**Kick-off: slide loader for an imaging system**

A builder of microscope slide imaging systems wants a five-axis slide loader inside its machine. Slides are now loaded by hand, so the system idles at night. The builder bolts the loader in, teaches it the rack and stage positions, and wants 25 a year.

**Work**
- Glass slides of 75 x 25 x 1 mm, 5 g. Racks have a 5 mm pitch and leave the last 12 mm of a slide free to hold.
- Travel: 250 mm sideways, 280 mm in height, 90 mm in and out, all free together when facing front. Half a turn, from front through right to rear, over the upper 200 mm of height.
- One transfer in 10 s. Taught positions repeat within 0.5 mm at the grip.
- Read each slide's bar code. Any laser is class 2 at most (IEC 60825-1).
- 500 transfers a day for five years, in a clean, dry laboratory at 15 to 30 °C.

**Fit**
- Room: 600 x 250 mm, 720 mm high. Only what carries the slide may overhang.
- Six M8 threads in the host's frame. From the front left one: x 0, 203.5 and 407 at y 0; x 20, 376 and 503 at y 112.
- The floor right of x 440 and in front of y 85 belongs to the stage's foot.
- 15 kg at most, so that one person can lift it in.
- 24 V DC, fused at 4 A; 70 W rated. One USB port for motion, one for the reader.

**Safety**
- When the host's door loop opens, motion stops and the drives are off within 0.5 s.
- A power cut must drop neither the slide nor the mechanism.

**Cost:** 6,000 euros to build.

We have a machine shop with sheet-metal and assembly benches. Suppliers cover castings, mouldings, gears, springs, extrusions, printing, coating and circuit boards.

---

**What moves, and what stops it**

The slide weighs almost nothing, so the machine's own mass sets the loads. I estimate 0.4 kg for the head, 0.7 kg for the unit that turns it, 1.25 kg for the arm and about 7 kg for everything that travels sideways.

The hardest case is the door stop, with a ramp of 15 ms. Sideways, 0.1 m/s / 0.015 s x 7 kg = 47 N. In height, 10 m/s² x 2.35 kg plus 23 N of weight gives 47 N. In and out, 10 x 1.1 = 11 N.

**Turn the head, not the tower**

A base carries a traversing column, the column a lifting arm, and the arm a slider with the turning head. The alternative is a turntable under the column. It would turn several kilograms instead of 0.4 kg, and swing the arm's rear end round a radius of about 170 mm. With the turn at the slider, the head's plate ends 164 mm ahead of the axis.

The base is 541 x 220 x 16 mm, stepped back at the front right for the stage's foot. In steel it would weigh about 0.108 m² x 0.016 m x 7850 = 13.5 kg before pocketing, nearly the whole allowance. In 6061 aluminium it starts at 4.6 kg, and pockets underneath reduce that.

**A screw sideways, belts elsewhere**

The traverse runs on two 12 mm rails 124 mm apart, so the arm's tipping moment becomes a pair of vertical forces. A belt on a 27-tooth AT3 pulley moves 81 mm a turn, or 0.41 mm per full motor step. A 16 x 5 ball screw moves 0.025 mm. For the axis that carries the whole tower I choose the screw. At 100 mm/s it turns at 1200 rpm. The rated 150 N needs 150 x 0.005 / (2π x 0.9) = 0.13 N m from a 0.55 N m motor. A door stop must also slow the screw and rotor: about 3.5 x 10⁻⁵ kg m² x 8,400 rad/s² = 0.29 N m, still to be tested at speed. A preloaded bearing pair fixes the driven end; the far bearing floats.

A second screw for the lift would run at 1800 rpm for 150 mm/s and add cost. A 6 mm belt with a 5:1 gearhead needs 556 motor rpm. The motor's 0.45 N m gives at most 0.45 x 5 x 0.9 / 0.0129 = 157 N at the belt, which is allowed 190 N; the axis is rated at 60 N. At its peak of 120 N, 70 N remain for the pretension, which is still to be set. The spring brake holds 0.25 x 5 / 0.0129 = 97 N against 23 N of weight.

The reach uses the same belt section and pulley size without a gearhead: 0.28 / 0.0129 = 22 N at stall, 12 N rated. Its step is coarse, so it depends on microsteps and its encoder.

**A slim column**

The column is a 40 x 40 mm slotted 6063 extrusion, 510 mm long. Its slots carry the rail plate, belt tensioner, stop and cable support. A welded post would need machining along its length for the rail. The lift rail is 18 mm wide and has one block. With the arm out, slider and head put about 0.8 N m on it fore and aft and 0.6 N m sideways, and a door stop on the way down doubles both; blocks of this size take tens of newton metres.

In a door stop the raised arm pulls with about 16 N, some 406 mm above the column's foot, and the column with its rail, about 2 kg, with 13 N at 255 mm. Over half the column's width that is (16 x 406 + 13 x 255) / 20 = 490 N on the central M8 screw; even in A2-50 steel it carries 210 x 36.6 = 7.7 kN. A register and two dowels locate the joint.

**Half a turn with little lost motion**

A small stepper with a 5:1 gearhead drives an 18-tooth pinion and a 72-tooth gear: 20 to 1, so 120 degrees/s needs 400 rpm. The door stop asks about 0.004 kg m² x 140 rad/s² = 0.56 N m. That is above the rated 0.5 N m but below the 0.7 N m peak. If traverse and reach stop in the same instant, the head's own mass adds up to 0.4 kg x 0.089 m x 12 m/s² = 0.43 N m. Together that is 0.99 N m, and the motor would slip. This stays open: traverse, reach and turn need a ramp of 30 ms, which halves it to 0.5 N m.

A scissor gear closes the last mesh with 60 N mm. The gearhead's 15 arcmin remain, divided by four: 171 mm x 3.75 arcmin = 0.19 mm at the jaws. The controller must therefore approach taught angles from one side, which is still to be programmed. A harmonic reducer would remove the lost motion, but the cost aim speaks against it.

The spindle's bearings are 18.5 mm apart. The head's moment of about 0.35 N m puts 19 N on each at rest.

**Jaws for a 4 mm gap**

The lower jaw is fixed and 1.5 mm thick, and sets the slide's height. The upper one is a bell crank, shut by a spring and opened by a solenoid, so a power cut leaves the slide held. A motorised gripper would need its own brake.

The spring's 4.6 N acts at 13 mm and the pad at 26 mm, which gives 2.3 N. The slide would tip about the inner edge of the lower jaw's lead-in. There the pad holds 2.3 x 3.5 = 8 N mm against the slide's 0.05 x 31 = 1.6 N mm. The hot solenoid pulls 8 N; opening needs 5.1 N.

The jaws cover 9.5 mm of the slide. Open, with the lower jaw touching the slide, the upper one passes only 0.2 mm below the next slide. Entering 1 mm low leaves about 1 mm or more on every side.

A bought class 2 scan engine looks forward, and a mirror on two wedges turns its beam down to the label.

**Cables that bend all day**

Nine cores serve every axis. As one 5 mm cable in the traverse's loop, they would bend to about R31 at the left end: 6.2 diameters, too tight for a 7.5-diameter rating. I split them into three 3.5 mm cables, loose in a braid. The innermost then sees about R28, or 8 diameters. These radii are estimates still to be tested.

The lift, reach and head use flat cable 1 mm thick. It hangs in an R18 loop behind the column, rolls above the arm, and winds like a clock spring round the head's hub.

**Making 25 a year**

Moulds and castings do not pay at this number. Most blocks and plates are milled from 6061, with radii that a cutter leaves and few set-ups. Most covers and brackets are laser-cut, and folded where needed. The cup round the winding cable has a slanting entry and thin walls, so it is printed in PA12. One axis board design serves four motors, which makes 100 boards a year. Rails, screw, motors, belts, bearings and sensors are bought.

**Building and reaching it**

Rails, carriage and screw go on the base first. Column, arm, turning unit and head are built on the bench and screwed on in that order. A pin holds the scissor gear wound while the pinion goes in. The connector housing's halves part by 100 mm with their plugs in. The lift belt is drawn up from the column's cap; the reach motor slides in slots.

**Check against the brief**

- Travel: met, at 275, 320 and 103 mm. At the rear end the arm's box passes 3 mm in front of the connector housing, less the screw heads.
- Half turn: met over the upper 220 mm, where the jaw's screws clear the housing by 6.5 mm. Lower down, the controller must restrict turning.
- Room: met, 541 x 229 x 652 mm over the idler block, harness plug and stop screw. M8 pattern: met, at the same spacings. Stage foot: met, by 9 mm at the base's inner corner. USB: met, with two B ports.
- Mass: 12 to 13.5 kg estimated; to be weighed.
- Grip within 12 mm: met, 9.5 mm. Rack pitch: open. Heights may vary by 0.5 mm and only 0.2 mm is free, so the upper jaw must open less, or start to close before the lower one touches.
- Transfer: 8.0 s before ramps and label reading, with 250 mm sideways there and back (5.0 s), four reach strokes of 90 mm (2.4 s) and two jaw movements (0.6 s); to be tested.
- Repeatability: to be tested. Above 60 N mm the scissor spring yields and the mesh can open. At the jaws 60 / 171 = 0.35 N does that, and 0.06 mm of play at the teeth becomes 0.57 mm. The spring must be stronger or the teeth closer.
- Bar-code reading: to be tested. Laser class: met, by a class 2 engine.
- Five years' duty: to be tested, the harness first.
- Environment: met for a clean, dry room only; no axis has bellows. From 15 to 30 °C the lift's sensor rises 604 x 23 x 10⁻⁶ x 15 = 0.21 mm, out of the 0.5 mm; to be tested at both ends.
- Supply: 24 V met. 70 W missed as drawn: with 2.4 A for the drives, the branches' currents add up to 3.15 A, or 76 W. The controller must cap the drives' branch at 2.1 A, and slow or stagger moves that would together draw more; this cap isn't in the model yet. With 0.5 A for the logic and 0.25 A for the loop, that would give 2.85 A x 24 V = 68 W, within the 4 A fuse and still to be measured at the inlet. The 8.0 s above count traverse, reach and jaws one after another, but leave lift and turn to run during the traverse. Staggered, 280 mm of lift there and back would add 3.7 s and miss the 10 s, so on long moves the controller must slow them instead; a full transfer under the cap is still to be timed against the 10 s.
- Door stop: 0.25 s intended; to be tested with the longer ramps.
- Power cut: met for the slide, open for the arm. The slide stays gripped and the brake holds the arm, which may sag up to 4.4 mm from rest in the 30 ms before it closes, and further if it is moving down. In a rack only 2.5 mm lie between the lower jaw and the next slide, so the drives need capacitors that hold the lift until the brake closes. The other axes have no brake.
- Cost: not costed; the parts must be priced against the 6,000 euros before release. Belts, plain gears, one board design and no moulds serve it.

design.py (build123d, millimetres) builds the pieces and their assembly, and ends with product, the parts list, where each made piece names the folder of its shop programs. Its other words: bodies: what moves as one, the first standing still; joins: how the copies of a body hold; joints: a tree, each at 0 in the pose drawn; stops: copies that meet at the end of a range; loops: pins that close a linkage; couples: gears, screws, belts and cables; springs: their two ends; cables: drawn only; order: each copy with the way it comes from, and how far; show: about six seconds of the product at work; stands: false if it is held, hung or bolted down; mounted: what a wall, door or bench holds; along: threaded on before the wire is fixed; part_of: the larger machine; yearly: how many are made in a year; spec: the ratings, loads, sizes and flows of such a product; drives: what moves each axis; tools: tool points with their payload; unit: two parts of one bought reducer or screw. Part 1 of 4:

FILE: design.py
"""Five-axis microscope slide loader: traverse, lift, reach, theta and gripper."""

import math

from build123d import *


RIGHT, REAR, UP = Vector(1, 0, 0), Vector(0, 1, 0), Vector(0, 0, 1)
LEFT, FRONT, DOWN = -RIGHT, -REAR, -UP
CUT = Mode.SUBTRACT


def mid(width, centre=0):
    return centre - width / 2, centre + width / 2


def grid(xs, ys, zs):
    """Every point with one of these x, y and z."""
    xs, ys, zs = (v if isinstance(v, (tuple, list)) else [v] for v in (xs, ys, zs))
    return [Vector(x, y, z) for x in xs for y in ys for z in zs]


def row(first, pitch, count):
    return [first + k * pitch for k in range(count)]


def polar(radius, angle):
    return radius * math.cos(math.radians(angle)), radius * math.sin(math.radians(angle))


def shifted(points, by):
    return [p + by for p in points]


def toward(point, way, x_way=None):
    """A place whose z points this way."""
    return Plane(point, x_dir=x_way or (REAR if abs(way.X) > 0.5 else RIGHT), z_dir=way).location


# ---------------------------------------------------------------- standard sizes
PITCH = {2: 0.4, 2.5: 0.45, 3: 0.5, 4: 0.7, 5: 0.8, 6: 1, 8: 1.25}
CORE = {2: 1.6, 2.5: 2.05, 3: 2.5, 4: 3.3, 5: 4.2, 6: 5, 8: 6.8}
CLEAR = {2: 2.4, 2.5: 2.9, 3: 3.4, 4: 4.5, 5: 5.5, 6: 6.6, 8: 9}
COUNTERBORE = {2: 4.3, 2.5: 5, 3: 6, 4: 7.5, 5: 9.2, 8: 14}
CAP_HEAD = {2: (3.8, 1.5), 2.5: (4.5, 2), 3: (5.5, 2.5), 4: (7, 3), 5: (8.5, 4), 8: (13, 6)}  # ISO 4762: head, key
BUTTON_HEAD = {2.5: (4.7, 1.4, 1.5), 3: (5.7, 1.65, 2), 5: (9.5, 2.75, 3)}  # ISO 7380: head, height, key
SUNK_HEAD, SUNK_KEY = 2.24, {3: 2, 5: 3, 8: 5}  # ISO 10642: the head is 2.24 d
NUTS = {2: (4, 1.6), 2.5: (5, 2), 3: (5.5, 2.4), 5: (8, 4.7), 10: (16, 5)}  # across flats, height
BEARINGS = {"6000": (10, 15.1, 26, 8), "6900": (10, 13.8, 22, 6), "695": (5, 7.6, 13, 4)}  # bore, inner ring, outside, width
DOWEL_D, DOWEL_L, LEAD_IN, RUN, TIGHT = 3, 10, 0.5, 0.05, 0.02
RING_FIT = 0.008  # interference of a pressed bearing ring: k5 on a shaft, N7 in a bore
MAGNET_D, MAGNET_H, BUFFER_D, BUFFER_H = 4, 2, 10, 3
# profile guides: rail width, height and counterbore depth; block width, length and height; its holes across, along and deep
MGN12H = dict(w=12, h=8, sunk=4.5, block=(27, 45.4, 13), holes=(20, 20, 3.5), pitch=25)
MGW9H = dict(w=18, h=7, sunk=4.5, block=(30, 50.7, 12), holes=(23, 24, 3), pitch=30)
MGN9H = dict(w=9, h=6.5, sunk=3.5, block=(20, 39.9, 10), holes=(15, 16, 3), pitch=20)
SHOULDER = 1.5  # a block's reference edge is set against a shoulder of this size
# motor faces: frame, length, pilot and its height, hole square, screw, shaft and its length, encoder and its length
NEMA23 = dict(frame=57, length=41, pilot=(38.1, 1.6), square=47.14, screw=4, shaft=(6.35, 13.5), encoder=(30, 11))
NEMA17 = dict(frame=42, length=34, pilot=(22, 2), square=31, screw=3, shaft=(5, 30), encoder=(30, 11))
GEARHEAD = dict(d=36, length=30, pilot=(22, 2), circle=28, shaft=(8, 22), ratio=5)
GEARHEAD_COLLAR, KEY, KEY_SUNK, SHAFT_THREAD = (10, 3), (2, 14), 1.2, 9  # key DIN 6885, centre hole DIN 332 M3
THETA_GEARHEAD = dict(d=28, length=26, pilot=(16, 2), circle=22, shaft=(5, 15), ratio=5, frame=28, motor=32, encoder=(22, 10))  # on a NEMA 11
# AT3 belts, 6 wide, on pulleys of 27 teeth: BELT_T is the belt's back, and its teeth stand 1.1 beyond that
BELT_PITCH, BELT_W, BELT_T, PULLEY_TEETH, PULLEY_R = 3, 6, 0.8, 27, 12.7
PER_TURN, LIFT_BELT_L, REACH_BELT_L = PULLEY_TEETH * BELT_PITCH, 1080, 549
PULLEY_W, PULLEY_RIM, PULLEY_FLANGE, PULLEY_GAP, HAND_FLANGE = 9, 0.75, 33, 1.5, 42
PULLEY_HUB, END_WASHER = (16, 6), (3.2, 12, 1)
BELT_OFF = PULLEY_GAP + PULLEY_W / 2  # from the face that carries an idler to the middle of its belt
AXLE_HEAD_D, AXLE_HEAD_H, AXLE_THREAD, AXLE_SLOT = 7.5, 4, 7, (1, 1.5)
CLAMP_L, CLAMP_T, CLAMP_OFF, CLAMP_PITCH, CLAMP_Y = 20, 5, 8, 10, (-4.5, 12)
CHANNEL_W, CHANNEL_D = BELT_W + 0.4, BELT_T - 0.1  # the belt's back lies in a channel, and the clamp squeezes it by a tenth
GROOVE_D, GROOVE_ANGLE = 2.2, 60  # the clamp's grooves take an AT3 tooth, 2.5 wide at its root, without play
GROOVES = row(-3 * BELT_PITCH, BELT_PITCH, 7)
FLAT_T, FLAT_CORES, FLAT_CLIP_T, FLAT_CLIP_OFF, GRIP_ON = 1, 9, 2.6, 9, 0.1  # the flat cables; every clip is closer than its cable by GRIP_ON a side

TRAVERSE, LIFT, REACH, THETA, JAW_OPEN = (-155, 120), (-210, 110), (-86, 17), (0, 180), 7

# ---------------------------------------------------------------- base
BASE_LEFT, BASE_L, BASE_W, BASE_T, STEP_X, STEP_Y, BASE_R, STEP_R = 5, 546, 220, 16, 448, 117, 17, 32
MOUNT_HOLES = grid((23, 226.5, 430), 15, BASE_T) + grid((43, 399, 526), 127, BASE_T)
RAIL_L, RAIL_Z, RECESS_W, RECESS_Z = 400, 7, 30, 8
RAILS = [Vector(227.5, 40, RAIL_Z), Vector(222, 164, RAIL_Z)]
RECESSES = [(22, 438), (16, 428)]
RAIL_HOLES = [p for at in RAILS for p in grid(row(at.X - 187.5, MGN12H["pitch"], 16), at.Y, RAIL_Z)]
HOME_POCKET, HOME_AT, HOME_SIZE, HOME_PITCH = ((91, 117), (69, 110)), Vector(104, 83, 6), (13, 25, 12.5), 17
HOME_HOLES = shifted(grid(0, mid(HOME_PITCH), 0), HOME_AT)
SENSOR, SENSOR_PITCH = (18, 8, 3.5), 11  # flat sensors
LIMIT_AT = Vector(42, 141, BASE_T)
LIMIT_HOLES = shifted(grid(mid(SENSOR_PITCH), 0, 0), LIMIT_AT)
WIRE_WELL, WIRE_RISER, WIRE_BEND_X, WIRE_WAY = (97, 137), (531, 162), 416, (7, 4.5)
BASE_POCKETS = [((130, 425), (62, 116)), ((20, 80), (62, 116)), ((50, 410), (186, 208)), ((40, 210), (6, 20)), ((243, 413), (6, 20))]  # underneath
BASE_SKIN = 4
BUS_D, BUNDLE_D = 3.5, 8  # the harness is three high-flex PUR cables of 3 x 0.25 mm2, rated for rolling at 7.5 d: one cable, and all three in a clip
HARNESS_Y, BRAID_D, BOW_R, BOW_FOOT_R = 206, 10, 46, 70  # they lie loose in a sleeve of PET braid; its loop's radii, above and below
CLIP_W, CLIP_WALL, CLIP_FOOT, CLIP_OFF = 10, 1.2, 2, 9
BASE_CLIPS = grid((240, 325, 410), HARNESS_Y, BASE_T)
RATING_LABEL = ((8, 56), (67, 114))

# ---------------------------------------------------------------- traverse drive
SCREW_Y, SCREW_H, SCREW_D, SCREW_LEAD = RAILS[1].Y, 42, 16, 5
END_AT, END_COVER_T, END_L, END_W, END_H, END_FOOT = Vector(BASE_LEFT, SCREW_Y, BASE_T), 3, 25, 56, 70, (11, 14)
END_FIX = grid(14, mid(44), 0)
END_SCREWS = grid(END_L, 0, mid(34, SCREW_H))
FLOAT_X, DATUM_PLATE = 15, (19, 0.8, 52)
DRIVE_AT, DRIVE_L, DRIVE_W, DRIVE_H = Vector(429, SCREW_Y, BASE_T), 47, 60, 72
DRIVE_FIX, DRIVE_DOWELS = grid((9, 38), mid(44), 0), grid(23.5, mid(44), 0)
DRIVE_STOP_AT, DRIVE_STOP = Vector(0, -10, 8), (10, 8, 4, 10)  # meets the carriage before anything meets the cover
FAR_LIMIT = Vector(0, 10, 8)  # the limit sensor of the right-hand end
FAR_LIMIT_HOLES = shifted(grid(0, mid(SENSOR_PITCH), 0), FAR_LIMIT)
PRELOAD = 0.6  # the fixed pair stands proud, so that the cap clamps the narrowest one; its screws take 0.3 N m and thread lock
CAP_D, CAP_T, CAP_BORE, CAP_SQUARE = 44, 3, 21, 25
FIXED_X = DRIVE_AT.X - PRELOAD
LOCK_X, RING_T, COUPLING_X, COUPLING = FIXED_X + 16, 1.5, 452.5, (25, 20)
SCREW_START, SCREW_THREAD, SCREW_END = 11, (FLOAT_X + 8, 423), 461.5
BAR_AT, BAR = Vector(469, 130.5, BASE_T), (58, 6, 30)
BAR_FIX, BAR_SCREWS = grid(mid(22), 0, 0), grid(mid(40), -BAR[1] / 2, 24)
COVER_AT, COVER_L, COVER_H, COVER_D, SHEET = Vector(426, BAR_AT.Y - BAR[1] / 2, BASE_T), 94, 76, 14, 1.5
WING_SCREW, WING_GAP = DRIVE_AT + Vector(4, -4, DRIVE_H), COVER_H - SHEET - DRIVE_H

# ---------------------------------------------------------------- connector housing, from its right-hand end on the joint face
HOUSING_AT, HOUSING_L, HOUSING_D, HOUSING_H, WALL = Vector(BASE_L, 176, BASE_T), 108, 34, 160, 3
BACK_L, BACK_D, BACK_WALL, DRIVE_NOTCH = 124, 23, 4, (-25.5, 76.5)
HOUSING_SCREWS = grid((-5, 5 - HOUSING_L), 0, HOUSING_H - 5) + [Vector(-5, 0, 5), Vector(5 - HOUSING_L, 0, 83)]
BACK_FIX = grid((-56, -22), 10, 0)
DSUB_AT, DSUB_PITCH, JACK_POST = Vector(-16, BACK_D, 46), 25, (5, 6, 3, 5)  # D-sub 9; its posts: flats, height, thread, stud
SERIAL_AT, SERIAL_LABEL = Vector(0, -14, 26), (18, 40)
BOARD_T, CONTROL_GAP, CONTROL_SIZE, CONTROL_MID = 1.6, 11, (76, 74), (-48, 115)
CONTROL_AT = toward(HOUSING_AT + Vector(CONTROL_MID[0], WALL + CONTROL_GAP + BOARD_T - HOUSING_D, CONTROL_MID[1]), FRONT)
CONTROL_HOLES, CONTROL_BOSS = [(x, y) for x in (-30.5, -0.5) for y in (-6, 31)], (-0.5, -28)
USB_B, USB_B_LIP, USB_B_AT = (12, 11, 16), (14, 13), [(-24, -27), (21, -28)]  # TE 5787834
USB_A, USB_A_AT = (13.2, 5.8, 15), (-15.5, -2)
INLET, INLET_EARS, INLET_ENDS, INLET_AT = (9.7, 23.3, 18), (14, 9), (3.4, 25.4), (10.5, 10.5)  # TE Mate-N-Lok 350211-1, over its ribs
SOCKET_HOLES = {2.3: [(x, y) for at, y in USB_B_AT for x in mid(12.04, at)], 1.8: [(INLET_AT[0] - 0.7, y) for y in row(INLET_AT[1] - 7.62, 5.08, 4)],
                1.3: [(USB_A_AT[0] + x, USB_A_AT[1] + y) for x, y in ((-6.57, -1.3), (0, 2.9), (6.57, -1.3))]}  # for the sockets' legs
LAMPS = [(-25, 24), (-6, 24)]
CONTROL_PLUGS = {"J5": (9, 19, 31), "J6": (9, 25, -8)}  # on the rear

# ---------------------------------------------------------------- axis boards, one beside each stepper
NODE_SIZE, NODE_GAP, PLUG_H = (62, 40), 3, 8
NODE_HOLES = [(x, y) for x in mid(55) for y in mid(33)]
NODE_PLUGS = {"J1": (9, -13.5, 16), "J2": (9, -13.5, -16), "J3": (4, 5, 16), "J4": (5, 4, -16), "J5": (5, 17.5, -16), "J6": (2, 18, 16)}  # JST PH: ways, x, y

# ---------------------------------------------------------------- carriage, from the column's axis at the plate's underside
CARRIAGE_AT, PLATE_X, PLATE_Y, PLATE_T = Vector(235, 35, RAIL_Z + MGN12H["block"][2]), (-43, 65), (-17, 158), 8
BLOCKS = grid((-19, 41), [at.Y - CARRIAGE_AT.Y for at in RAILS], 0)
BLOCK_HOLES = [p for at in BLOCKS for p in shifted(grid(mid(20), mid(20), PLATE_T), at)]
PLATE_MAGNETS = [Vector(9, HOME_AT.Y - CARRIAGE_AT.Y, 0), Vector(-38, LIMIT_AT.Y - CARRIAGE_AT.Y, 0)]
EDGE_MAGNET, BLOCK_SEAT = Vector(PLATE_X[1], DRIVE_AT.Y + FAR_LIMIT.Y - CARRIAGE_AT.Y, PLATE_T / 2), 3
FOOT_X, FOOT_Y, FOOT_H, LEDGE_X, LEDGE_H = (PLATE_X[0], 53), (-25, 89), 77, 37, 70
FOOT_ROOM_X, FOOT_ROOM_H, REGISTER, FOOT_SEAT = (-30, 37), 67, 3, 60.5
FOOT_FIX = grid(-36.5, (-11, 75), 0) + grid(45, (23, 58), 0)
SHIELD_SCREWS, SHIELD_X, SHIELD_STEP = grid(44, (-6, 33, 72), LEDGE_H), (23, 67), (56, 46)
LIFT_LOW, LIFT_CENTRES = 40, (LIFT_BELT_L - PER_TURN) / 2
GEARHEAD_HOLES = [Vector(u, FOOT_Y[0], LIFT_LOW + v) for u, v in (polar(GEARHEAD["circle"] / 2, a) for a in row(45, 90, 4))]
NUT_AT, NUT_BRACKET = Vector(268, SCREW_Y, CARRIAGE_AT.Z + PLATE_T), (24, 56, 56)
NUT_H, NUT_SEAT = BASE_T + SCREW_H - NUT_AT.Z, 23
NUT_BODY, NUT_FLANGE, NUT_CIRCLE, NUT_RECESS = (28, 32), (48, 40, 10), 38, (42, 7)  # DIN 69051 nut, 16 x 5
NUT_HOLES = [Vector(0, u, NUT_H + v) for u, v in (polar(NUT_CIRCLE / 2, a) for a in row(45, 90, 4))]
NUT_FIX = grid(NUT_BRACKET[0] / 2, mid(45), 0)
TOWER_AT, TOWER = CARRIAGE_AT + Vector(3, PLATE_Y[1] - 4, 0), (26, 30, 69)  # the harness bracket stands in a notch, clear of the base's clips
TOWER_T = 2
TOWER_FIX, TOWER_CLIP = grid(mid(16), 0, PLATE_T / 2), Vector(0, HARNESS_Y - TOWER_AT.Y, TOWER[2])
CONNECTOR_AT, CONNECTOR = CARRIAGE_AT + Vector(90, 65, 26), (8, 12, 28)  # in the lift motor's leads

# ---------------------------------------------------------------- column, 40 x 40 with slot 8
COLUMN_AT, COLUMN, COLUMN_L, COLUMN_R, COLUMN_THREAD = CARRIAGE_AT + UP * (FOOT_H - REGISTER), 40, 510, 3, 21
SLOT_W, SLOT_LIP, SLOT_ROOM, SLOT_DEEP, SLOT_NUT = 8.2, 4.3, 19, 12.2, (13, 5, 16)
COLUMN_DOWELS = [Vector(u, u, 0) for u in mid(19)]  # in the profile's webs
RAIL_PLATE_AT, RAIL_PLATE_T, RAIL_PLATE_L = COLUMN_AT + Vector(COLUMN / 2, 0, 3.5), 5, 506
LIFT_RAIL_L, LIFT_RAIL_MID = 500, 254.5
LIFT_RAIL_HOLES = grid(RAIL_PLATE_T, 0, row(LIFT_RAIL_MID - 240, MGW9H["pitch"], 17))
RAIL_PLATE_FIX = grid(RAIL_PLATE_T, 0, row(LIFT_RAIL_MID - 225, 150, 4))
TOP_AT, TOP_T, TOP_X, TOP_FRONT, TOP_BEVEL = COLUMN_AT + UP * COLUMN_L, 6, (-19, 23), -29, 1.5
STOP_SCREW, STOP_SCREW_L, STOP_SCREW_UP = Vector(12.5, 29, 0), 100, 43
EYE_AT, EYE = Vector(28, 30, 0), (8, 16, 27)  # lift home sensor
EYE_HOLES = shifted(grid(0, mid(9), 0), EYE_AT)
TENSION_AT = CARRIAGE_AT + Vector(0, -COLUMN / 2, LIFT_LOW + LIFT_CENTRES)
TENSION_W, TENSION_T, TENSION_Z, TENSION_LOCK = 42, 8, (-95, 31), -66
DRAW_SCREWS = grid(mid(26), -TENSION_T / 2, TENSION_Z[1])
GUIDE_AT, GUIDE_W, GUIDE_Z = TENSION_AT + DOWN * 136, 31, (-15, 39)
IDLER_AT, IDLER_BLOCK = TENSION_AT + FRONT * TENSION_T, (42, 15, 50)
IDLER_FIX = grid(mid(35), 0, mid(40))
TRANSIT_AT, TRANSIT = COLUMN_AT + Vector(-COLUMN / 2, 0, 434), (48, 14, 33)
TRANSIT_FIX = grid(0, 0, mid(54))
LOCK_WASHER = (5.3, 10, 0.6)  # DIN 6798
SUPPORT_AT, SUPPORT = COLUMN_AT + Vector(-COLUMN / 2, 0, 300), (80, 20, 3)
LOOP_Y, LOOP_L = 59, 365  # the lift's flat cable hangs in a loop behind the column: its plane, and its length from clip to clip
LOOP_POST = (4.5, 20, 2.5, 5)  # keeps the loop off the beam's edge and the head: flats, height, thread, stud
FOOT_PADS, COLUMN_PADS = [(Vector(FOOT_X[1], 70, 18), RIGHT), (Vector(-26, 55, FOOT_H), UP)], grid(-COLUMN / 2, 8, (80, 255))  # hold its fixed run
LOWER_STOP_AT, LOWER_STOP = COLUMN_AT + Vector(0, COLUMN / 2, 103), (20, 14, 16)

# ---------------------------------------------------------------- arm, from the beam's right face on the line of its pulleys
ARM_AT, BEAM_T, BEAM_Y, BEAM_H = Vector(281, CARRIAGE_AT.Y, 390), 13, (-114, 163), 48
REACH_IDLER, REACH_CENTRES = -95, (REACH_BELT_L - PER_TURN) / 2
REACH_MOTOR, TAKE_UP = REACH_IDLER + REACH_CENTRES, 2  # the motor slides both ways to tension the belt
REACH_RAIL_L, REACH_RAIL_MID = 143, 0.5
REACH_RAIL_HOLES = grid(0, row(REACH_RAIL_MID - 60, MGN9H["pitch"], 7), 0)
REACH_STOPS, REACH_STOP = grid(0, mid(150, REACH_RAIL_MID), 0), (6, 8)  # the rear one keeps the arm box in front of the connector housing
REACH_MOTOR_HOLES = grid(0, mid(NEMA17["square"], REACH_MOTOR), mid(NEMA17["square"]))
SADDLE_AT, SADDLE_T, SADDLE_Y, SADDLE_H, SADDLE_STEP = ARM_AT + UP * BEAM_H / 2, 9, (-17, 105), 80, (81, 10)
SADDLE_FIX, SADDLE_DOWELS, LIFT_BLOCK_Z = grid(-5, (-10, 47, 90), 0), grid(-5, (14, 54), 0), 32
LIFT_BLOCK_HOLES = grid(0, mid(MGW9H["holes"][0]), mid(MGW9H["holes"][1], LIFT_BLOCK_Z))
LUG_AT, LUG = Vector(-SADDLE_T, STOP_SCREW.Y, 12), (42, 14, 12)
LUG_FIX = grid(0, mid(7), 0)
FLAG_AT, FLAG, THIN = Vector(-SADDLE_T, EYE_AT.Y + 0.5, 58), (9, 14, 16), 1
FLAG_FIX = grid(0, -9.5, mid(8))
FLEX_BLOCK_AT, FLEX_BLOCK, FLEX_SEAT = Vector(0, 35, SADDLE_H - 0.5), (19, 92, 12), 6
FLEX_BLOCK_FIX = grid(0, (-33, 26), -FLEX_BLOCK[2] / 2)
FLAT_AT = Vector(6.5, 37, FLEX_BLOCK_AT.Z - FLEX_BLOCK[2])  # where the flat cable is clamped under the flex block
BRACKET_AT, BRACKET_X, BRACKET_W, BRACKET_TAB = Vector(-SADDLE_T / 2, 62.5, SADDLE_H), (-14, 45), 36, 12
BRACKET_FIX = grid(0, (-14, 11), 0)
CABLE_PAD_AT, CABLE_PAD = BRACKET_AT + Vector(16, -6, SHEET), (18, 20, 1)  # holds the flat cable where it turns on the bracket
GUARD_X, GUARD_Y, GUARD_T = (-BEAM_T, 25), (BEAM_Y[0], -86), 2
GUARD_SCREW, GUARD_DOWEL, GUARD_SENSOR = Vector(-5, -102, 0), Vector(-8, -92, 0), Vector(12, -92.5, 0)
REACH_HOME = Vector(0, 68, 14)  # on the saddle: the arm homes drawn back
REACH_HOME_HOLES = shifted(grid(0, mid(SENSOR_PITCH), 0), REACH_HOME)
LIFT_BELT_Y = IDLER_AT.Y - BELT_OFF
BELT_ARM_AT = Vector(ARM_AT.X - BEAM_T, LIFT_BELT_Y, ARM_AT.Z - (BEAM_H - CLAMP_L) / 2)
BELT_ARM_L = BELT_ARM_AT.X - CARRIAGE_AT.X - PULLEY_R - BELT_T + CHANNEL_D
BELT_ARM_FIX = grid(0, -0.5, mid(CLAMP_PITCH))

# ---------------------------------------------------------------- slider and theta, from the theta axis at the housing's underside
THETA_AT = Vector(322, 80, 360)
SLIDER_X, SLIDER_Y, SLIDER_Z, SLIDER_STEP, REACH_BLOCK_Y = (-31, -23), (-33, 42), (-6, 56), 12, -10
LIMIT_NOSE = (10.5, 7)  # the front limit sensor's target: length and height
REACH_Z = ARM_AT.Z - THETA_AT.Z
EAR_W, REACH_MAGNET = 8, Vector(SADDLE_AT.X + SENSOR[2] + 1 - THETA_AT.X, SLIDER_STEP - 4, SADDLE_AT.Z + REACH_HOME.Z - THETA_AT.Z)
MAST_AT = Vector(SADDLE_AT.X + FLAT_AT.X - THETA_AT.X, REACH_MAGNET.Y, 90)  # carries the flat cable's moving clamp
SLIDER_SEAT, SLIDER_SHOULDER, BELT_WAY = 3.5, (1, 26), (1.5, 6)  # the shoulder: height and length; the way for the belt's free strand: depth and height
REACH_BLOCK_HOLES = grid(SLIDER_X[1], mid(MGN9H["holes"][1], REACH_BLOCK_Y), mid(MGN9H["holes"][0], REACH_Z))
REACH_CLAMP = Vector(ARM_AT.X + BELT_OFF - THETA_AT.X, SLIDER_Y[1] - CLAMP_L / 2, REACH_Z - PULLEY_R - BELT_T + CHANNEL_D)
CASE_X, CASE_Y, CASE_H, PILLAR_H = (SLIDER_X[1], 22), (-21, 39), 26, 42
CASE_LIP, LIP_BORE = 1.5, 19
WAVE_WASHER = (17, 21.8, 1.6)
SLEEVE_L, SLIDE_FIT = CASE_H - CASE_LIP - 2 * BEARINGS["6900"][3], 0.012
SPACER_D, SPACER_L = 21.8, SLEEVE_L - WAVE_WASHER[2]
CASE_FIX, CASE_DOWELS = grid(0, (-15.5, 16), 5), grid(SLIDER_X[1], mid(16), 13)
MODULE, GEAR_TEETH, PINION_TEETH, BACKLASH = 0.5, 72, 18, 0.03
GEAR_CENTRES, GEAR_HUB, GEAR_W, PINION_W = MODULE * (GEAR_TEETH + PINION_TEETH) / 2, (22, 6), 4, 8
PIN_R, THETA_SENSOR = 14, Vector(16.5, 0, CASE_H)
PINION_BORE, PINION_FLAT, PINION_MOUTH = 5.04, 2.02, 5.6  # slips on the motor's flatted shaft
STOP_PIN, STOP_X, STOP_Y = (4, 10), (2.7, 8.5), (13, 17.5)  # the pin meets a lug 3 degrees past each end of the swing
MOTOR_PLATE_Y, MOTOR_PLATE_T = (3, CASE_Y[1]), 4
PILLAR_SCREWS, PILLAR_DOWELS = grid(mid(35.5), 34, 0), grid(mid(35.5), 26, 0)
THETA_MOTOR_HOLES = [Vector(u, GEAR_CENTRES + v, 0) for u, v in (polar(THETA_GEARHEAD["circle"] / 2, a) for a in row(45, 90, 4))]
# a scissor gear lies loose on the gear's boss; a C spring between the two closes their teeth on the pinion with 60 N mm, and puts no torque on the head
SCISSOR_W, SCISSOR_BORE, SCISSOR_PLAY, SCISSOR_TURN, SETTING_D = 2.4, 14, 0.1, 70, 2  # a pin through both setting holes keeps it wound while the pinion goes in
GEAR_FACE = GEAR_HUB[1] + GEAR_W
GEAR_TOP = GEAR_FACE + SCISSOR_W + SCISSOR_PLAY
BIAS = dict(wire=1.2, r=9.8, bend=2.4, tip=14.4, wound=10)
BIAS_GROOVE, BIAS_ROOM = (8.4, 11.6, 1.4), (16.2, 42, 1.6)  # the groove's radii and depth; the room for the legs and the pin: radius, angle, corners
BIAS_LEG = PIN_R * math.cos(math.radians(SCISSOR_TURN)) - (STOP_PIN[0] + BIAS["wire"]) / 2  # one leg bears on the stop pin, the other on the room's wall
BIAS_GAP = math.degrees(math.asin((BIAS_LEG + BIAS["bend"]) / (BIAS["r"] + BIAS["bend"])))
BIAS_KNEE = polar(BIAS["r"] + BIAS["bend"], BIAS_GAP)
FRAME_W, FRAME_T, FRAME_H = 42, 6, 116
FRAME_Y = CASE_Y[0] - FRAME_T
FRAME_FIX = grid(mid(28), FRAME_Y, 18)
BOX_LEFT, BOX_REAR, BOX_LOW = -22, CASE_Y[1] + 2, -1
BOX_FRONT_SCREWS = [Vector(-15, FRAME_Y, 79), Vector(9, FRAME_Y, 4)]
BOX_TOP_SCREWS = [Vector(-15.5, FRAME_Y + FRAME_T / 2, FRAME_H), PILLAR_SCREWS[0] + UP * FRAME_H]
BOX_SIDE_SCREW = Vector(CASE_X[1], 26, 5)
# the head's flat cable is a clock spring, 245 long: 2.8 turns round the hub's drum at 0 degrees, 2.3 at 180; it would be tight at 3.1 and lie on the guide at 2.1
WIND_Z, WIND_H, DRUM_D, DRUM_FLAT = -6, 11, 22, 8
SHROUD_D, SHROUD_WALL, SHROUD_FLOOR, SHROUD_GAP, SHROUD_EAR = 43.2, 1.2, 1.5, 0.7, (3, 33)  # the ear: thickness and rear edge
SPOUT_ANGLE, SPOUT_W, SPOUT_WALL, SPOUT_H, SPOUT = 20, 1.8, 2, 9, (12, 23)  # the cable's way in; it ends above the head's board, which passes under it
SPOUT_R = SHROUD_D / 2 - SHROUD_WALL - SPOUT_W / 2
SHROUD_FIX = grid((-13, 0), 28, 0)
BOX_CLIP, BOX_TAB = Vector(-4, BOX_REAR, WIND_Z), (0, -19)  # a tab of the rear wall holds the head's cable
BOX_SKIRT = ((-1, 19), -10)
SPINDLE_D, SPINDLE_COLLAR, SPINDLE_L, SPINDLE_FLAT, SPINDLE_PITCH = 10, (13, 1), 45, 4.5, 0.75
HUB_D, HUB_H, HUB_SPIGOT, HUB_BORE = 36, 23, (13, 3), GEARHEAD["shaft"][0]
HUB_Z = -SPINDLE_COLLAR[1] - HUB_H
SHANK_END = HUB_Z - HUB_SPIGOT[1] + 0.5  # the shank ends short, so that the washer draws the hub on to its collar
HUB_HOLES, HUB_CLIP = [polar(11, a) for a in row(180, 90, 3)], Vector(2, DRUM_FLAT, 8)
HUB_DOWEL = polar(11, 315)  # clocks the head plate to the hub

# ---------------------------------------------------------------- head, from the theta axis at the level of the head plate's deck
HEAD_AT, HEAD_X, HEAD_W, HEAD_T, NOSE_Y = THETA_AT + DOWN * 35, -24, 40, 6, -164
RISER_Y, RISE, WAIST_Y, WAIST_X = (-44, -34), 11, -104, -16
HOOD_H, HOOD_LEAN, HOOD_FOOT, HOOD_RELIEF, MIRROR = 22, 25, 9.5, 3.6, (30, 8, 1)
SEAT_UP, SEAT_L, SEAT_TOE, SEAT_T, SEAT_ANGLE = 10.5, 6.5, 1.3, 3, 36  # two wedges set the mirror: the beam falls 32 degrees ahead of the plumb, on to the label
HOOD_FIX = grid(mid(31, HEAD_X), NOSE_Y + 6.5, 0)
WINDOW_W, WINDOW_Y, NOSE_BAR = 22, (NOSE_Y + 2, -153), 2
SCANNER_Y, SCANNER_H = (-149, -113), 22
SCANNER_FIX = grid(mid(27, HEAD_X), (-140, -119), 0)
HEAD_BOARD, HEAD_BOARD_Y, HEAD_BOARD_UP = (38, 80), -62, 20
HEAD_BOARD_HOLES = [(-15.5, -34), (-15.5, 12), (4.5, -10), (4.5, 12)]
HEAD_BOARD_AT = Pos(HEAD_AT + Vector(HEAD_X, HEAD_BOARD_Y, HEAD_BOARD_UP))
HEAD_PLUGS = {"J1": (9, 3, -21), "J2": (2, -7, -4), "J3": (3, -8, -35)}  # underneath
LEAD_D, LEAD_HOLES = 6, [Vector(HEAD_X - 4, -67, 0), Vector(HEAD_X - 13, -86, 0)]
HEAD_CLIP = Vector(WAIST_X, -63, FLAT_CLIP_OFF - HEAD_T / 2)
# the gripper, from the jaw's pivot: its back stop lies 2 ahead of the nose, and its jaws pass between slides at a pitch of 5
PIVOT_AT, GRIP_W, GRIP_Y, GRIP_TOP, GRIP_LOW = HEAD_AT + Vector(HEAD_X, -143, -26), 20, (-8, 8), 20, -3
BACK_STOP, TOE_H = NOSE_Y - 2 - (PIVOT_AT - HEAD_AT).Y, 4.5
JAW_W, JAW_L, JAW_TIP_T, CRANK, CRANK_T, PIN_D = 6.4, 28.5, 0.8, 13, 3, 2.5
LOWER_JAW_W, LOWER_JAW_L, LOWER_JAW_T, JAW_BEVEL = 12, 32.5, 1.5, (3, 18)  # the lead-in: length and angle
PAD, PAD_TOE, PAD_TILT = (6, 4, 0.5), -28, 2  # the pad lies flat on a slide 1 thick
CHEEKS = mid(13.4)
GRIP_FIX, LOWER_JAW_FIX, PEEP_FIX = grid(CHEEKS, 3, GRIP_TOP), grid(CHEEKS, -4.5, GRIP_LOW), grid(CHEEKS, GRIP_Y[0], 12)
COIL_AT, COIL, COIL_EARS, PLUNGER_D, COLLAR_Y = PIVOT_AT + Vector(0, 23, CRANK), (16, 30, 14), (30, 9, 1.5), 6, 11
COIL_FIX = grid(mid(23), 10, COIL[2] / 2)
STROKE = round(CRANK * math.tan(math.radians(JAW_OPEN)), 1)
SPRING = dict(wire=0.6, outer=8, active_coils=10, free_length=26, fitted_length=COIL_AT.Y - PIVOT_AT.Y - COLLAR_Y)  # 4.6 N shut, 5.1 open

NODES = {
    "traverse": toward(HOUSING_AT + Vector(-60, BACK_D - BACK_WALL - NODE_GAP, 116), FRONT),
    "lift": toward(CARRIAGE_AT + Vector(FOOT_X[1] + NODE_GAP, 10, 44), RIGHT),
    "reach": toward(SADDLE_AT + Vector(-SADDLE_T - NODE_GAP, 72, 46), LEFT),
    "theta": toward(THETA_AT + Vector(0, CASE_Y[0] + NODE_GAP, 77), REAR, DOWN),
}


def on(place, x, y, z=0):
    """Where a point of a placed piece lies."""
    return (place * Pos(x, y, z)).position


def node_holes(axis, origin):
    return [on(NODES[axis], x, y, -NODE_GAP) - origin for x, y in NODE_HOLES]


def panel(x, y):
    """The point of the housing's face in front of a point of the controller board."""
    return Vector(CONTROL_MID[0] + x, -HOUSING_D, CONTROL_MID[1] + y)


# ---------------------------------------------------------------- features
def across(axis, level):
    """The sketch plane across an axis: its points are (y, z), (x, z) or (x, y)."""
    return {"x": Plane.YZ.offset(level), "y": Plane.XZ.offset(-level), "z": Plane.XY.offset(level)}[axis]


def pull(sketch, axis, span, mode):
    extrude(sketch.sketch, span[1] - span[0], dir={"x": RIGHT, "y": REAR, "z": UP}[axis], mode=mode)


def outline(corners):
    """A face through corners (u, v) or (u, v, radius)."""
    with BuildSketch() as sketch:
        Polygon(*[c[:2] for c in corners], align=None)
        for u, v, *radius in corners:
            if radius and radius[0]:
                fillet(sketch.vertices().sort_by_distance((u, v, 0))[0], radius[0])
    return sketch.sketch


def prism(axis, span, corners, mode=Mode.ADD):
    shape = outline(corners)
    with BuildSketch(across(axis, span[0])) as sketch:
        add(shape)
    pull(sketch, axis, span, mode)


def block(xs, ys, zs, r=0, axis="z", mode=Mode.ADD):
    """A rectangle, its corners rounded by r, extruded along the axis."""
    span, (u0, u1), (v0, v1) = {"x": (xs, ys, zs), "y": (ys, xs, zs), "z": (zs, xs, ys)}[axis]
    prism(axis, span, [(u0, v0, r), (u1, v0, r), (u1, v1, r), (u0, v1, r)], mode)


def disc(axis, span, d, at=(0, 0), mode=Mode.ADD):
    with BuildSketch(across(axis, span[0])) as sketch:
        with Locations(at):
            Circle(d / 2)
    pull(sketch, axis, span, mode)


def slot(axis, span, start, end, width, mode=CUT):
    with BuildSketch(across(axis, span[0])) as sketch:
        SlotCenterPoint(((start[0] + end[0]) / 2, (start[1] + end[1]) / 2), end, width)
    pull(sketch, axis, span, mode)


def hexagon(span, flats, mode=Mode.ADD):
    with BuildSketch(across("z", span[0])) as sketch:
        RegularPolygon(flats / 2, 6, major_radius=False)
    pull(sketch, "z", span, mode)


def spun(profile, mode=Mode.ADD):
    """A profile of (radius, z) revolved about z."""
    shape = outline(profile)
    with BuildSketch(Plane.XZ) as sketch:
        add(shape)
    revolve(sketch.sketch, Axis.Z, mode=mode)


def folded(axis, span, path, t):
    """Sheet along a path, its thickness to the left, bent to an inside radius of one thickness."""
    path = [Vector(*p) for p in path]
    runs = [(b - a).normalized() for a, b in zip(path, path[1:])]
    near, far = [], []
    for p, a, b in zip(path, runs[:1] + runs, runs + runs[-1:]):
        q, turn = p + UP.cross(a + b) * (t / (1 + a.dot(b))), round(a.cross(b).Z, 6)
        near.append((p.X, p.Y, turn and (2 * t if turn > 0 else t)))
        far.append((q.X, q.Y, turn and (t if turn > 0 else 2 * t)))
    prism(axis, span, near + far[::-1])


def drill(points, way, d, depth):
    """Holes into the face that looks this way."""
    with Locations(*[toward(p, way) for p in points]):
        Cylinder(d / 2, depth, align=(Align.CENTER, Align.CENTER, Align.MAX), mode=CUT)


def sink(points, way, d, down_to):
    with Locations(*[toward(p, way) for p in points]):
        Cone(down_to / 2, d / 2, (d - down_to) / 2, align=(Align.CENTER, Align.CENTER, Align.MAX), mode=CUT)


def tap(points, way, size, depth, through=False):
    drill(points, way, size, depth)
    if not through:
        drill(points, way, CORE[size], depth + 2.5 * PITCH[size])


def counterbore(points, way, size, depth, head):
    drill(points, way, CLEAR[size], depth)
    drill(points, way, COUNTERBORE[size], head)


def countersink(points, way, size, depth):
    drill(points, way, CLEAR[size], depth)
    sink(points, way, SUNK_HEAD * size, CLEAR[size])


def seat(points, way, d, depth, lead=LEAD_IN):
    """A reamed or bored seat with its lead-in."""
    drill(points, way, d, depth)
    sink(points, way, d + 2 * lead, d)


def dowel_seat(points, way, depth=DOWEL_L / 2 + 1.5, slip=False):
    """Pins are tight in one piece and slip into the other."""
    seat(points, way, DOWEL_D + (2 * TIGHT if slip else -TIGHT), depth, 0.3)


def involute(teeth):
    """The outline of a spur gear, 20 degrees, with a tooth on +x."""
    pitch = MODULE * teeth / 2
    base, root, tip = pitch * math.cos(math.radians(20)), pitch - 1.25 * MODULE, pitch + MODULE
    roll = lambda r: math.degrees(math.tan(math.acos(min(base / r, 1))) - math.acos(min(base / r, 1)))
    half = lambda r: 90 / teeth - math.degrees(BACKLASH / 2 / pitch) + roll(pitch) - roll(r)
    radii = [root, max(base, pitch - MODULE / 2), pitch, tip]
    flank = [(r, -half(r)) for r in radii] + [(r, half(r)) for r in radii[::-1]]
    return [polar(r, a + k * 360 / teeth) for k in range(teeth) for r, a in flank]


# ================================================================ base and traverse
def make_base():
    width, depth = WIRE_WAY
    with BuildPart() as part:
        prism("z", (0, BASE_T), [(BASE_LEFT, 0, BASE_R), (STEP_X, 0, BASE_R), (STEP_X, STEP_Y, STEP_R), (BASE_L, STEP_Y, BASE_R),
                                 (BASE_L, BASE_W, BASE_R), (BASE_LEFT, BASE_W, BASE_R)])
        for xs, rail in zip(RECESSES, RAILS):
            block(xs, mid(RECESS_W, rail.Y), (RECESS_Z, BASE_T), 4.5, mode=CUT)
            block(xs, mid(MGN12H["w"] + 2 * RUN, rail.Y), (RAIL_Z, RECESS_Z), 4.5, mode=CUT)
        tap(RAIL_HOLES, UP, 3, RAIL_Z, through=True)
        counterbore(MOUNT_HOLES, UP, 8, BASE_T, 8.5)  # M8 cap screws into the host's frame
        block(*HOME_POCKET, (HOME_AT.Z, BASE_T), 4.5, mode=CUT)
        slot("z", (BASE_T - 6, BASE_T), (WIRE_WELL[0] - 2, HOME_POCKET[1][1] - 6), (WIRE_WELL[0] - 2, WIRE_WELL[1]), 5)
        drill([Vector(*WIRE_WELL, BASE_T), Vector(*WIRE_RISER, BASE_T)], UP, 14, BASE_T)
        tap(HOME_HOLES, UP, 3, HOME_AT.Z, through=True)
        tap(LIMIT_HOLES, UP, 3, 7)
        tap(shifted(BASE_CLIPS, REAR * CLIP_OFF), UP, 3, 7)
        # the sensors' wires run in a channel underneath
        way = [WIRE_WELL, (WIRE_BEND_X - 25, WIRE_WELL[1] + 3), (WIRE_BEND_X + 12, WIRE_RISER[1]), WIRE_RISER]
        for start, end in zip(way, way[1:]):
            slot("z", (0, depth), start, end, width)
        for xs, ys in BASE_POCKETS:
            block(xs, ys, (0, BASE_T - BASE_SKIN), 5.5, mode=CUT)
        counterbore(shifted(END_FIX, END_AT + DOWN * BASE_T) + shifted(DRIVE_FIX, DRIVE_AT + DOWN * BASE_T), DOWN, 5, BASE_T, 6)
        counterbore(shifted(BACK_FIX, HOUSING_AT + DOWN * BASE_T), DOWN, 4, BASE_T, 8)
        counterbore(shifted(BAR_FIX, BAR_AT + DOWN * BASE_T), DOWN, 3, BASE_T, 6)
        dowel_seat(shifted(DRIVE_DOWELS, DRIVE_AT), UP)
    return part.part


END_OUTLINE = [(-END_W / 2 - END_FOOT[0], 0), (END_W / 2, 0), (END_W / 2, END_H, 1.5), (-END_W / 2, END_H, 1.5),
               (-END_W / 2, END_FOOT[1] - 0.5, 3.5), (-END_W / 2 - END_FOOT[0], END_FOOT[1] - 0.5)]


def make_end_block():
    with BuildPart() as part:
        prism("x", (END_COVER_T, END_L), END_OUTLINE)
        seat([Vector(END_COVER_T, 0, SCREW_H)], LEFT, BEARINGS["6000"][2], 17)  # the bearing floats here
        drill([Vector(END_L, 0, SCREW_H)], RIGHT, SCREW_D + 2, END_L - END_COVER_T)
        drill([Vector(END_L, 0, SCREW_H)], RIGHT, SCREW_D + 8, 2)
        counterbore(END_SCREWS, RIGHT, 3, END_L - END_COVER_T, 5)
        drill([Vector(8, 0, END_H)], UP, 2.5, END_H - SCREW_H)  # oil hole
        tap(END_FIX, DOWN, 5, 12)
    return part.part


def make_end_cover():
    with BuildPart() as part:
        prism("x", (0, END_COVER_T), END_OUTLINE)
        tap(shifted(END_SCREWS, LEFT * END_L), LEFT, 3, END_COVER_T, through=True)
    return part.part


def make_datum_plate():
    with BuildPart() as part:
        block(mid(DATUM_PLATE[0]), (-DATUM_PLATE[1], 0), mid(DATUM_PLATE[2]), 1, "y")
    return part.part


def make_drive_block():
    pocket = 2 * BEARINGS["6000"][3] - PRELOAD
    with BuildPart() as part:
        block((0, DRIVE_L), mid(DRIVE_W), (0, DRIVE_H))
        seat([Vector(0, 0, SCREW_H)], LEFT, BEARINGS["6000"][2], pocket)
        drill([Vector(0, 0, SCREW_H)], LEFT, CAP_BORE, DRIVE_L)
        seat([Vector(DRIVE_L, 0, SCREW_H)], RIGHT, NEMA23["pilot"][0] + RUN, DRIVE_L - pocket - 3)  # NEMA 23 face
        block((22, 43), (-DRIVE_W / 2, -12), mid(26, SCREW_H), 4.5, "y", CUT)  # window for the coupling's screws, behind the lower cover
        tap([DRIVE_STOP_AT], LEFT, DRIVE_STOP[2], DRIVE_STOP[3] + 1.5)
        tap(FAR_LIMIT_HOLES, LEFT, 3, 6)
        tap([WING_SCREW - DRIVE_AT], UP, 3, 6)
        tap(grid(0, mid(CAP_SQUARE), mid(CAP_SQUARE, SCREW_H)), LEFT, 3, 8)
        tap(grid(DRIVE_L, mid(NEMA23["square"]), mid(NEMA23["square"], SCREW_H)), RIGHT, 4, 9)
        tap(DRIVE_FIX, DOWN, 5, 11.5)
        dowel_seat(DRIVE_DOWELS, DOWN, slip=True)
    return part.part


def make_bearing_cap():
    with BuildPart() as part:
        disc("z", (0, CAP_T), CAP_D)
        drill([UP * CAP_T], UP, CAP_BORE, CAP_T)
        drill(grid(mid(CAP_SQUARE), mid(CAP_SQUARE), CAP_T), UP, CLEAR[3], CAP_T)
    return part.part


def make_cover_bar():
    with BuildPart() as part:
        block(mid(BAR[0]), mid(BAR[1]), (0, BAR[2]))
        tap(BAR_SCREWS, FRONT, 3, BAR[1], through=True)
        tap(BAR_FIX, DOWN, 3, 8)
    return part.part

def make_lower_cover():
    low, wing = 0.5, HOUSING_AT.X - HOUSING_L - COVER_AT.X - 0.5
    with BuildPart() as part:
        folded("x", (0, COVER_L - 2 * SHEET), [(COVER_D, COVER_H), (-SHEET, COVER_H), (-SHEET, low)], SHEET)
        folded("z", (low, COVER_H - 2 * SHEET), [(0, -SHEET), (COVER_L, -SHEET), (COVER_L, COVER_D)], SHEET)
        block((0, wing), (COVER_D, HOUSING_AT.Y - COVER_AT.Y - 0.5), (COVER_H - SHEET, COVER_H))
        block((COVER_L - 2 * SHEET, COVER_L), (SHEET + 1, COVER_D), (COVER_H - SHEET, COVER_H))
        block((COVER_L - SHEET, COVER_L), (SHEET + 1, COVER_D), (COVER_H - 2 * SHEET, COVER_H - SHEET - 0.6))
        drill(shifted(BAR_SCREWS, BAR_AT - COVER_AT), REAR, CLEAR[3], SHEET)
        drill([WING_SCREW - COVER_AT + UP * WING_GAP], DOWN, CLEAR[3], SHEET)
    return part.part


def make_connector_housing():
    (notch_x, notch_z), floor, gap = DRIVE_NOTCH, WALL - HOUSING_D, 0.4
    window = lambda at, w, h: block(mid(w + 2 * gap, panel(*at).X), (-HOUSING_D, floor), mid(h + 2 * gap, panel(*at).Z), 1.2, "y", CUT)
    with BuildPart() as part:
        prism("y", (-HOUSING_D, 0), [(0, 0), (0, HOUSING_H, 2), (-HOUSING_L, HOUSING_H), (-HOUSING_L, notch_z), (notch_x, notch_z, 5.5), (notch_x, 0)])
        prism("y", (floor, 0), [(-WALL, 10, 5.5), (-WALL, HOUSING_H - WALL, 15), (10 - HOUSING_L, HOUSING_H - WALL, 5.5),
                                (10 - HOUSING_L, 10)], CUT)
        block(mid(9, WIRE_RISER[0] - HOUSING_AT.X), (-20, 0), (0, 10), mode=CUT)  # the sensors' wires come up here
        boss = panel(*CONTROL_BOSS)
        disc("y", (floor, floor + CONTROL_GAP), 7, (boss.X, boss.Z))
        tap([boss + REAR * (WALL + CONTROL_GAP)], REAR, 3, 7)
        tap(HOUSING_SCREWS, REAR, 3, 8)
        for at in USB_B_AT:
            window(at, *USB_B_LIP)
        window(USB_A_AT, *USB_A[:2])
        window(INLET_AT, INLET[0], INLET_ENDS[1])
        window(INLET_AT, *INLET_EARS)
        drill([panel(*at) for at in CONTROL_HOLES], FRONT, CLEAR[3], WALL)
        drill([panel(*at) for at in LAMPS], FRONT, 3.1, WALL)
    return part.part


def make_housing_back():
    floor, side, notch_z = BACK_D - BACK_WALL, DRIVE_AT.X - HOUSING_AT.X, DRIVE_NOTCH[1]
    rail_x = DRIVE_AT.X + DRIVE_L - HOUSING_AT.X + 6
    with BuildPart() as part:
        prism("y", (0, BACK_D), [(0, 0), (0, HOUSING_H, 2), (-BACK_L, HOUSING_H, 2), (-BACK_L, notch_z), (side, notch_z, 5.5), (side, 0)])
        prism("y", (0, floor), [(-BACK_WALL, 10, 5.5), (-BACK_WALL, HOUSING_H - BACK_WALL, 15), (10 - HOUSING_L, HOUSING_H - BACK_WALL, 5.5),
                                (10 - HOUSING_L, notch_z), (-BACK_L - 5, notch_z), (-BACK_L - 5, -5), (rail_x, -5), (rail_x, 10)], CUT)
        counterbore(shifted(HOUSING_SCREWS, REAR * BACK_D), REAR, 3, BACK_D, 4)
        tap(BACK_FIX, DOWN, 4, 10, through=True)
        tap(node_holes("traverse", HOUSING_AT), FRONT, 2.5, BACK_WALL, through=True)
        block(mid(11.4, DSUB_AT.X), (floor, BACK_D), mid(19.4, DSUB_AT.Z), 2.2, "y", CUT)  # D-sub 9 cut-out
        tap(shifted(grid(0, 0, mid(DSUB_PITCH)), DSUB_AT), REAR, 3, BACK_WALL, through=True)
    return part.part


def board(size, holes, d):
    block(mid(size[0]), mid(size[1]), (0, BOARD_T), 2)
    drill([Vector(x, y, BOARD_T) for x, y in holes], UP, d, BOARD_T)


def make_controller_board():
    with BuildPart() as part:
        board(CONTROL_SIZE, CONTROL_HOLES + [CONTROL_BOSS], 3.2)
        for d, holes in SOCKET_HOLES.items():
            drill([Vector(x, y, BOARD_T) for x, y in holes], UP, d, BOARD_T)
    return part.part


def make_axis_board():
    with BuildPart() as part:
        board(NODE_SIZE, NODE_HOLES, 2.7)
    return part.part


def make_head_board():
    with BuildPart() as part:
        board(HEAD_BOARD, HEAD_BOARD_HOLES, 2.7)
    return part.part


# ================================================================ carriage and column
def make_carriage_plate():
    with BuildPart() as part:
        block(PLATE_X, PLATE_Y, (0, PLATE_T), 2)
        block(mid(TOWER[0] + 8, TOWER_AT.X - CARRIAGE_AT.X), (TOWER_AT.Y - CARRIAGE_AT.Y, PLATE_Y[1] + 8), (0, PLATE_T), 3.2, mode=CUT)
        counterbore(BLOCK_HOLES, UP, 3, PLATE_T, PLATE_T - BLOCK_SEAT)
        tap(FOOT_FIX, DOWN, 5, PLATE_T, through=True)
        tap(shifted(NUT_FIX, NUT_AT - CARRIAGE_AT), UP, 4, PLATE_T, through=True)
        tap(shifted(TOWER_FIX, TOWER_AT - CARRIAGE_AT), REAR, 3, 8)
        drill(PLATE_MAGNETS, DOWN, MAGNET_D + 0.1, MAGNET_H)
        drill([EDGE_MAGNET], RIGHT, MAGNET_D + 0.1, MAGNET_H)
    return part.part


def make_column_foot():
    front = PLATE_Y[0]
    with BuildPart() as part:
        block(FOOT_X, FOOT_Y, (0, FOOT_H))
        block(FOOT_X, (front, FOOT_Y[1]), (0, PLATE_T), mode=CUT)  # leaves a lip that squares it to the plate
        block((LEDGE_X, FOOT_X[1]), FOOT_Y, (LEDGE_H, FOOT_H), mode=CUT)
        block((LEDGE_X, FOOT_X[1]), mid(2 * SHEET, FOOT_Y[0]), (LEDGE_H - SHEET, FOOT_H), mode=CUT)  # room for the shield's bend
        block(FOOT_ROOM_X, (front, FOOT_Y[1] + 20), (0, FOOT_ROOM_H), 8.5, mode=CUT)  # the motor's room
        block(mid(COLUMN + 0.3), mid(COLUMN + 0.3), (FOOT_H - REGISTER, FOOT_H), 2.7, mode=CUT)
        drill([UP * FOOT_H], UP, CLEAR[8], FOOT_H)
        dowel_seat(shifted(COLUMN_DOWELS, UP * (FOOT_H - REGISTER)), UP, FOOT_H - REGISTER - FOOT_ROOM_H)
        seat([Vector(0, FOOT_Y[0], LIFT_LOW)], FRONT, GEARHEAD["pilot"][0] + RUN, front - FOOT_Y[0], 0.3)
        drill(GEARHEAD_HOLES, FRONT, CLEAR[3], front - FOOT_Y[0])
        counterbore(shifted(FOOT_FIX, UP * FOOT_H), UP, 5, FOOT_H, FOOT_H - FOOT_SEAT)
        tap(SHIELD_SCREWS, UP, 3, 8)
        tap(node_holes("lift", CARRIAGE_AT), RIGHT, 2.5, 5)
    return part.part


def make_carriage_shield():
    (left, right), (step_x, step_z), front, low = SHIELD_X, SHIELD_STEP, FOOT_Y[0] - SHEET, -2.5
    with BuildPart() as part:
        folded("x", (LEDGE_X + 1, step_x), [(FOOT_Y[1], LEDGE_H + SHEET), (front, LEDGE_H + SHEET), (front, low)], SHEET)
        prism("y", (front, front + SHEET), [(left, low, 1), (right, low, 3), (right, step_z, 2), (step_x, step_z), (step_x, LEDGE_H - 2 * SHEET),
                                            (left, LEDGE_H - 2 * SHEET, 1)])
        drill(shifted(SHIELD_SCREWS, UP * SHEET), UP, CLEAR[3], SHEET)
    return part.part


def make_nut_bracket():
    length, width, height = NUT_BRACKET
    with BuildPart() as part:
        prism("x", (0, length), [(-width / 2, 0), (width / 2, 0), (width / 2, height, 1.5), (-width / 2, height, 1.5)])
        drill([UP * NUT_H], LEFT, NUT_BODY[0] + 1, length)
        disc("x", (length - NUT_RECESS[1], length), NUT_RECESS[0], (0, NUT_H), CUT)
        tap(NUT_HOLES, LEFT, 5, 12)
        counterbore(shifted(NUT_FIX, UP * height), UP, 4, height, height - NUT_SEAT)
    return part.part


def make_harness_bracket():
    width, reach, height = TOWER
    with BuildPart() as part:
        folded("x", mid(width), [(reach, height), (0, height), (0, 0.5)], TOWER_T)
        drill(TOWER_FIX, FRONT, CLEAR[3], TOWER_T)
        drill([TOWER_CLIP + REAR * CLIP_OFF], UP, CLEAR[3], TOWER_T)
    return part.part


def make_column():
    half, lip, floor = COLUMN / 2, COLUMN / 2 - SLOT_LIP, COLUMN / 2 - SLOT_DEEP
    side = [(SLOT_W / 2, half + 1), (SLOT_W / 2, lip), (SLOT_ROOM / 2, lip, 0.6), (SLOT_ROOM / 2, lip - 2.5, 0.6), (SLOT_W / 2, floor, 1)]
    groove = outline(side + [(-u, *rest) for u, *rest in side[::-1]])
    with BuildPart() as part:
        with BuildSketch():
            RectangleRounded(COLUMN, COLUMN, COLUMN_R)
            with PolarLocations(0, 4):
                add(groove, mode=CUT)
            with GridLocations(29.5, 29.5, 2, 2):
                RectangleRounded(6, 6, 1.5, mode=CUT)
            Circle(CORE[8] / 2, mode=CUT)
        extrude(amount=COLUMN_L)
        drill([Vector()], DOWN, 8, COLUMN_THREAD)
        drill([UP * COLUMN_L], UP, 8, COLUMN_THREAD)
        dowel_seat(COLUMN_DOWELS, DOWN, slip=True)
    return part.part


def make_rail_plate():
    with BuildPart() as part:
        block((0, RAIL_PLATE_T), mid(COLUMN), (0, RAIL_PLATE_L))
        tap(LIFT_RAIL_HOLES, RIGHT, 3, RAIL_PLATE_T, through=True)
        countersink(RAIL_PLATE_FIX, RIGHT, 5, RAIL_PLATE_T)
    return part.part


def make_column_cap():
    (left, right), front, rear, ear = TOP_X, TOP_FRONT, 39, 34
    with BuildPart() as part:
        prism("z", (0, TOP_T), [(left, front, 1), (right, front, 1), (right, COLUMN / 2, 3.5), (ear, COLUMN / 2, 1), (ear, rear + 1, 1),
                                (4, rear + 1, 3), (4, COLUMN / 2, 3.5), (left, COLUMN / 2, 1)])
        prism("x", TOP_X, [(front, TOP_T - TOP_BEVEL), (front + TOP_BEVEL, TOP_T), (front, TOP_T)], CUT)
        countersink([UP * TOP_T], UP, 8, TOP_T)
        countersink(grid([p.X for p in DRAW_SCREWS], -(COLUMN + TENSION_T) / 2, TOP_T) + shifted(EYE_HOLES, UP * TOP_T), UP, 3, TOP_T)
        tap([STOP_SCREW], DOWN, 5, TOP_T, through=True)
    return part.part


def make_tension_plate():
    with BuildPart() as part:
        block(mid(TENSION_W), (-TENSION_T, 0), TENSION_Z, 1, "y")
        tap([FRONT * TENSION_T], FRONT, 4, TENSION_T, through=True)
        tap(IDLER_FIX, REAR, 2.5, TENSION_T, through=True)
        countersink([Vector(0, -TENSION_T, TENSION_LOCK)], FRONT, 5, TENSION_T)
        tap(DRAW_SCREWS, UP, 3, 9)
        dowel_seat([Vector(0, -TENSION_T / 2, TENSION_Z[0])], DOWN, slip=True)
    return part.part


def make_tension_guide():
    (left, right), (low, high) = mid(GUIDE_W), GUIDE_Z
    with BuildPart() as part:
        prism("y", (-TENSION_T, 0), [(left, low, 3), (right, low, 3), (right, high), (left, high)])
        countersink([FRONT * TENSION_T], FRONT, 5, TENSION_T)
        dowel_seat([Vector(0, -TENSION_T / 2, high)], UP, 5.5)
    return part.part


def make_idler_block():
    (width, depth, height), room = IDLER_BLOCK, PULLEY_GAP + PULLEY_W + 1
    with BuildPart() as part:
        block(mid(width), (-depth, 0), mid(height), 1, "y")
        disc("y", (-room, 0), PULLEY_FLANGE + 2, mode=CUT)
        block(mid(2 * (PULLEY_R + 2)), (-room, 0), (-height / 2, 0), mode=CUT)
        drill([FRONT * depth], FRONT, AXLE_HEAD_D + 0.2, depth)
        counterbore(shifted(IDLER_FIX, FRONT * depth), FRONT, 2.5, depth, 2.7)
    return part.part


def axle_profile():
    """The shoulder stands clear, so that the head clamps the inner rings."""
    bore, shank, edge = BEARINGS["695"][0] / 2 - 0.005, PULLEY_GAP + PULLEY_W, 0.4
    head = shank + AXLE_HEAD_H
    return [(0, -AXLE_THREAD), (2 - edge, -AXLE_THREAD), (2, edge - AXLE_THREAD), (2, -1.2), (1.5, -1.2), (1.5, 0.3), (bore, 0.3), (bore, shank),
            (AXLE_HEAD_D / 2, shank), (AXLE_HEAD_D / 2, head), (0, head)]


def make_idler_axle():
    top, (width, depth) = PULLEY_GAP + PULLEY_W + AXLE_HEAD_H, AXLE_SLOT
    with BuildPart() as part:
        spun(axle_profile())
        block(mid(AXLE_HEAD_D + 1), mid(width), (top - depth, top), mode=CUT)
    return part.part
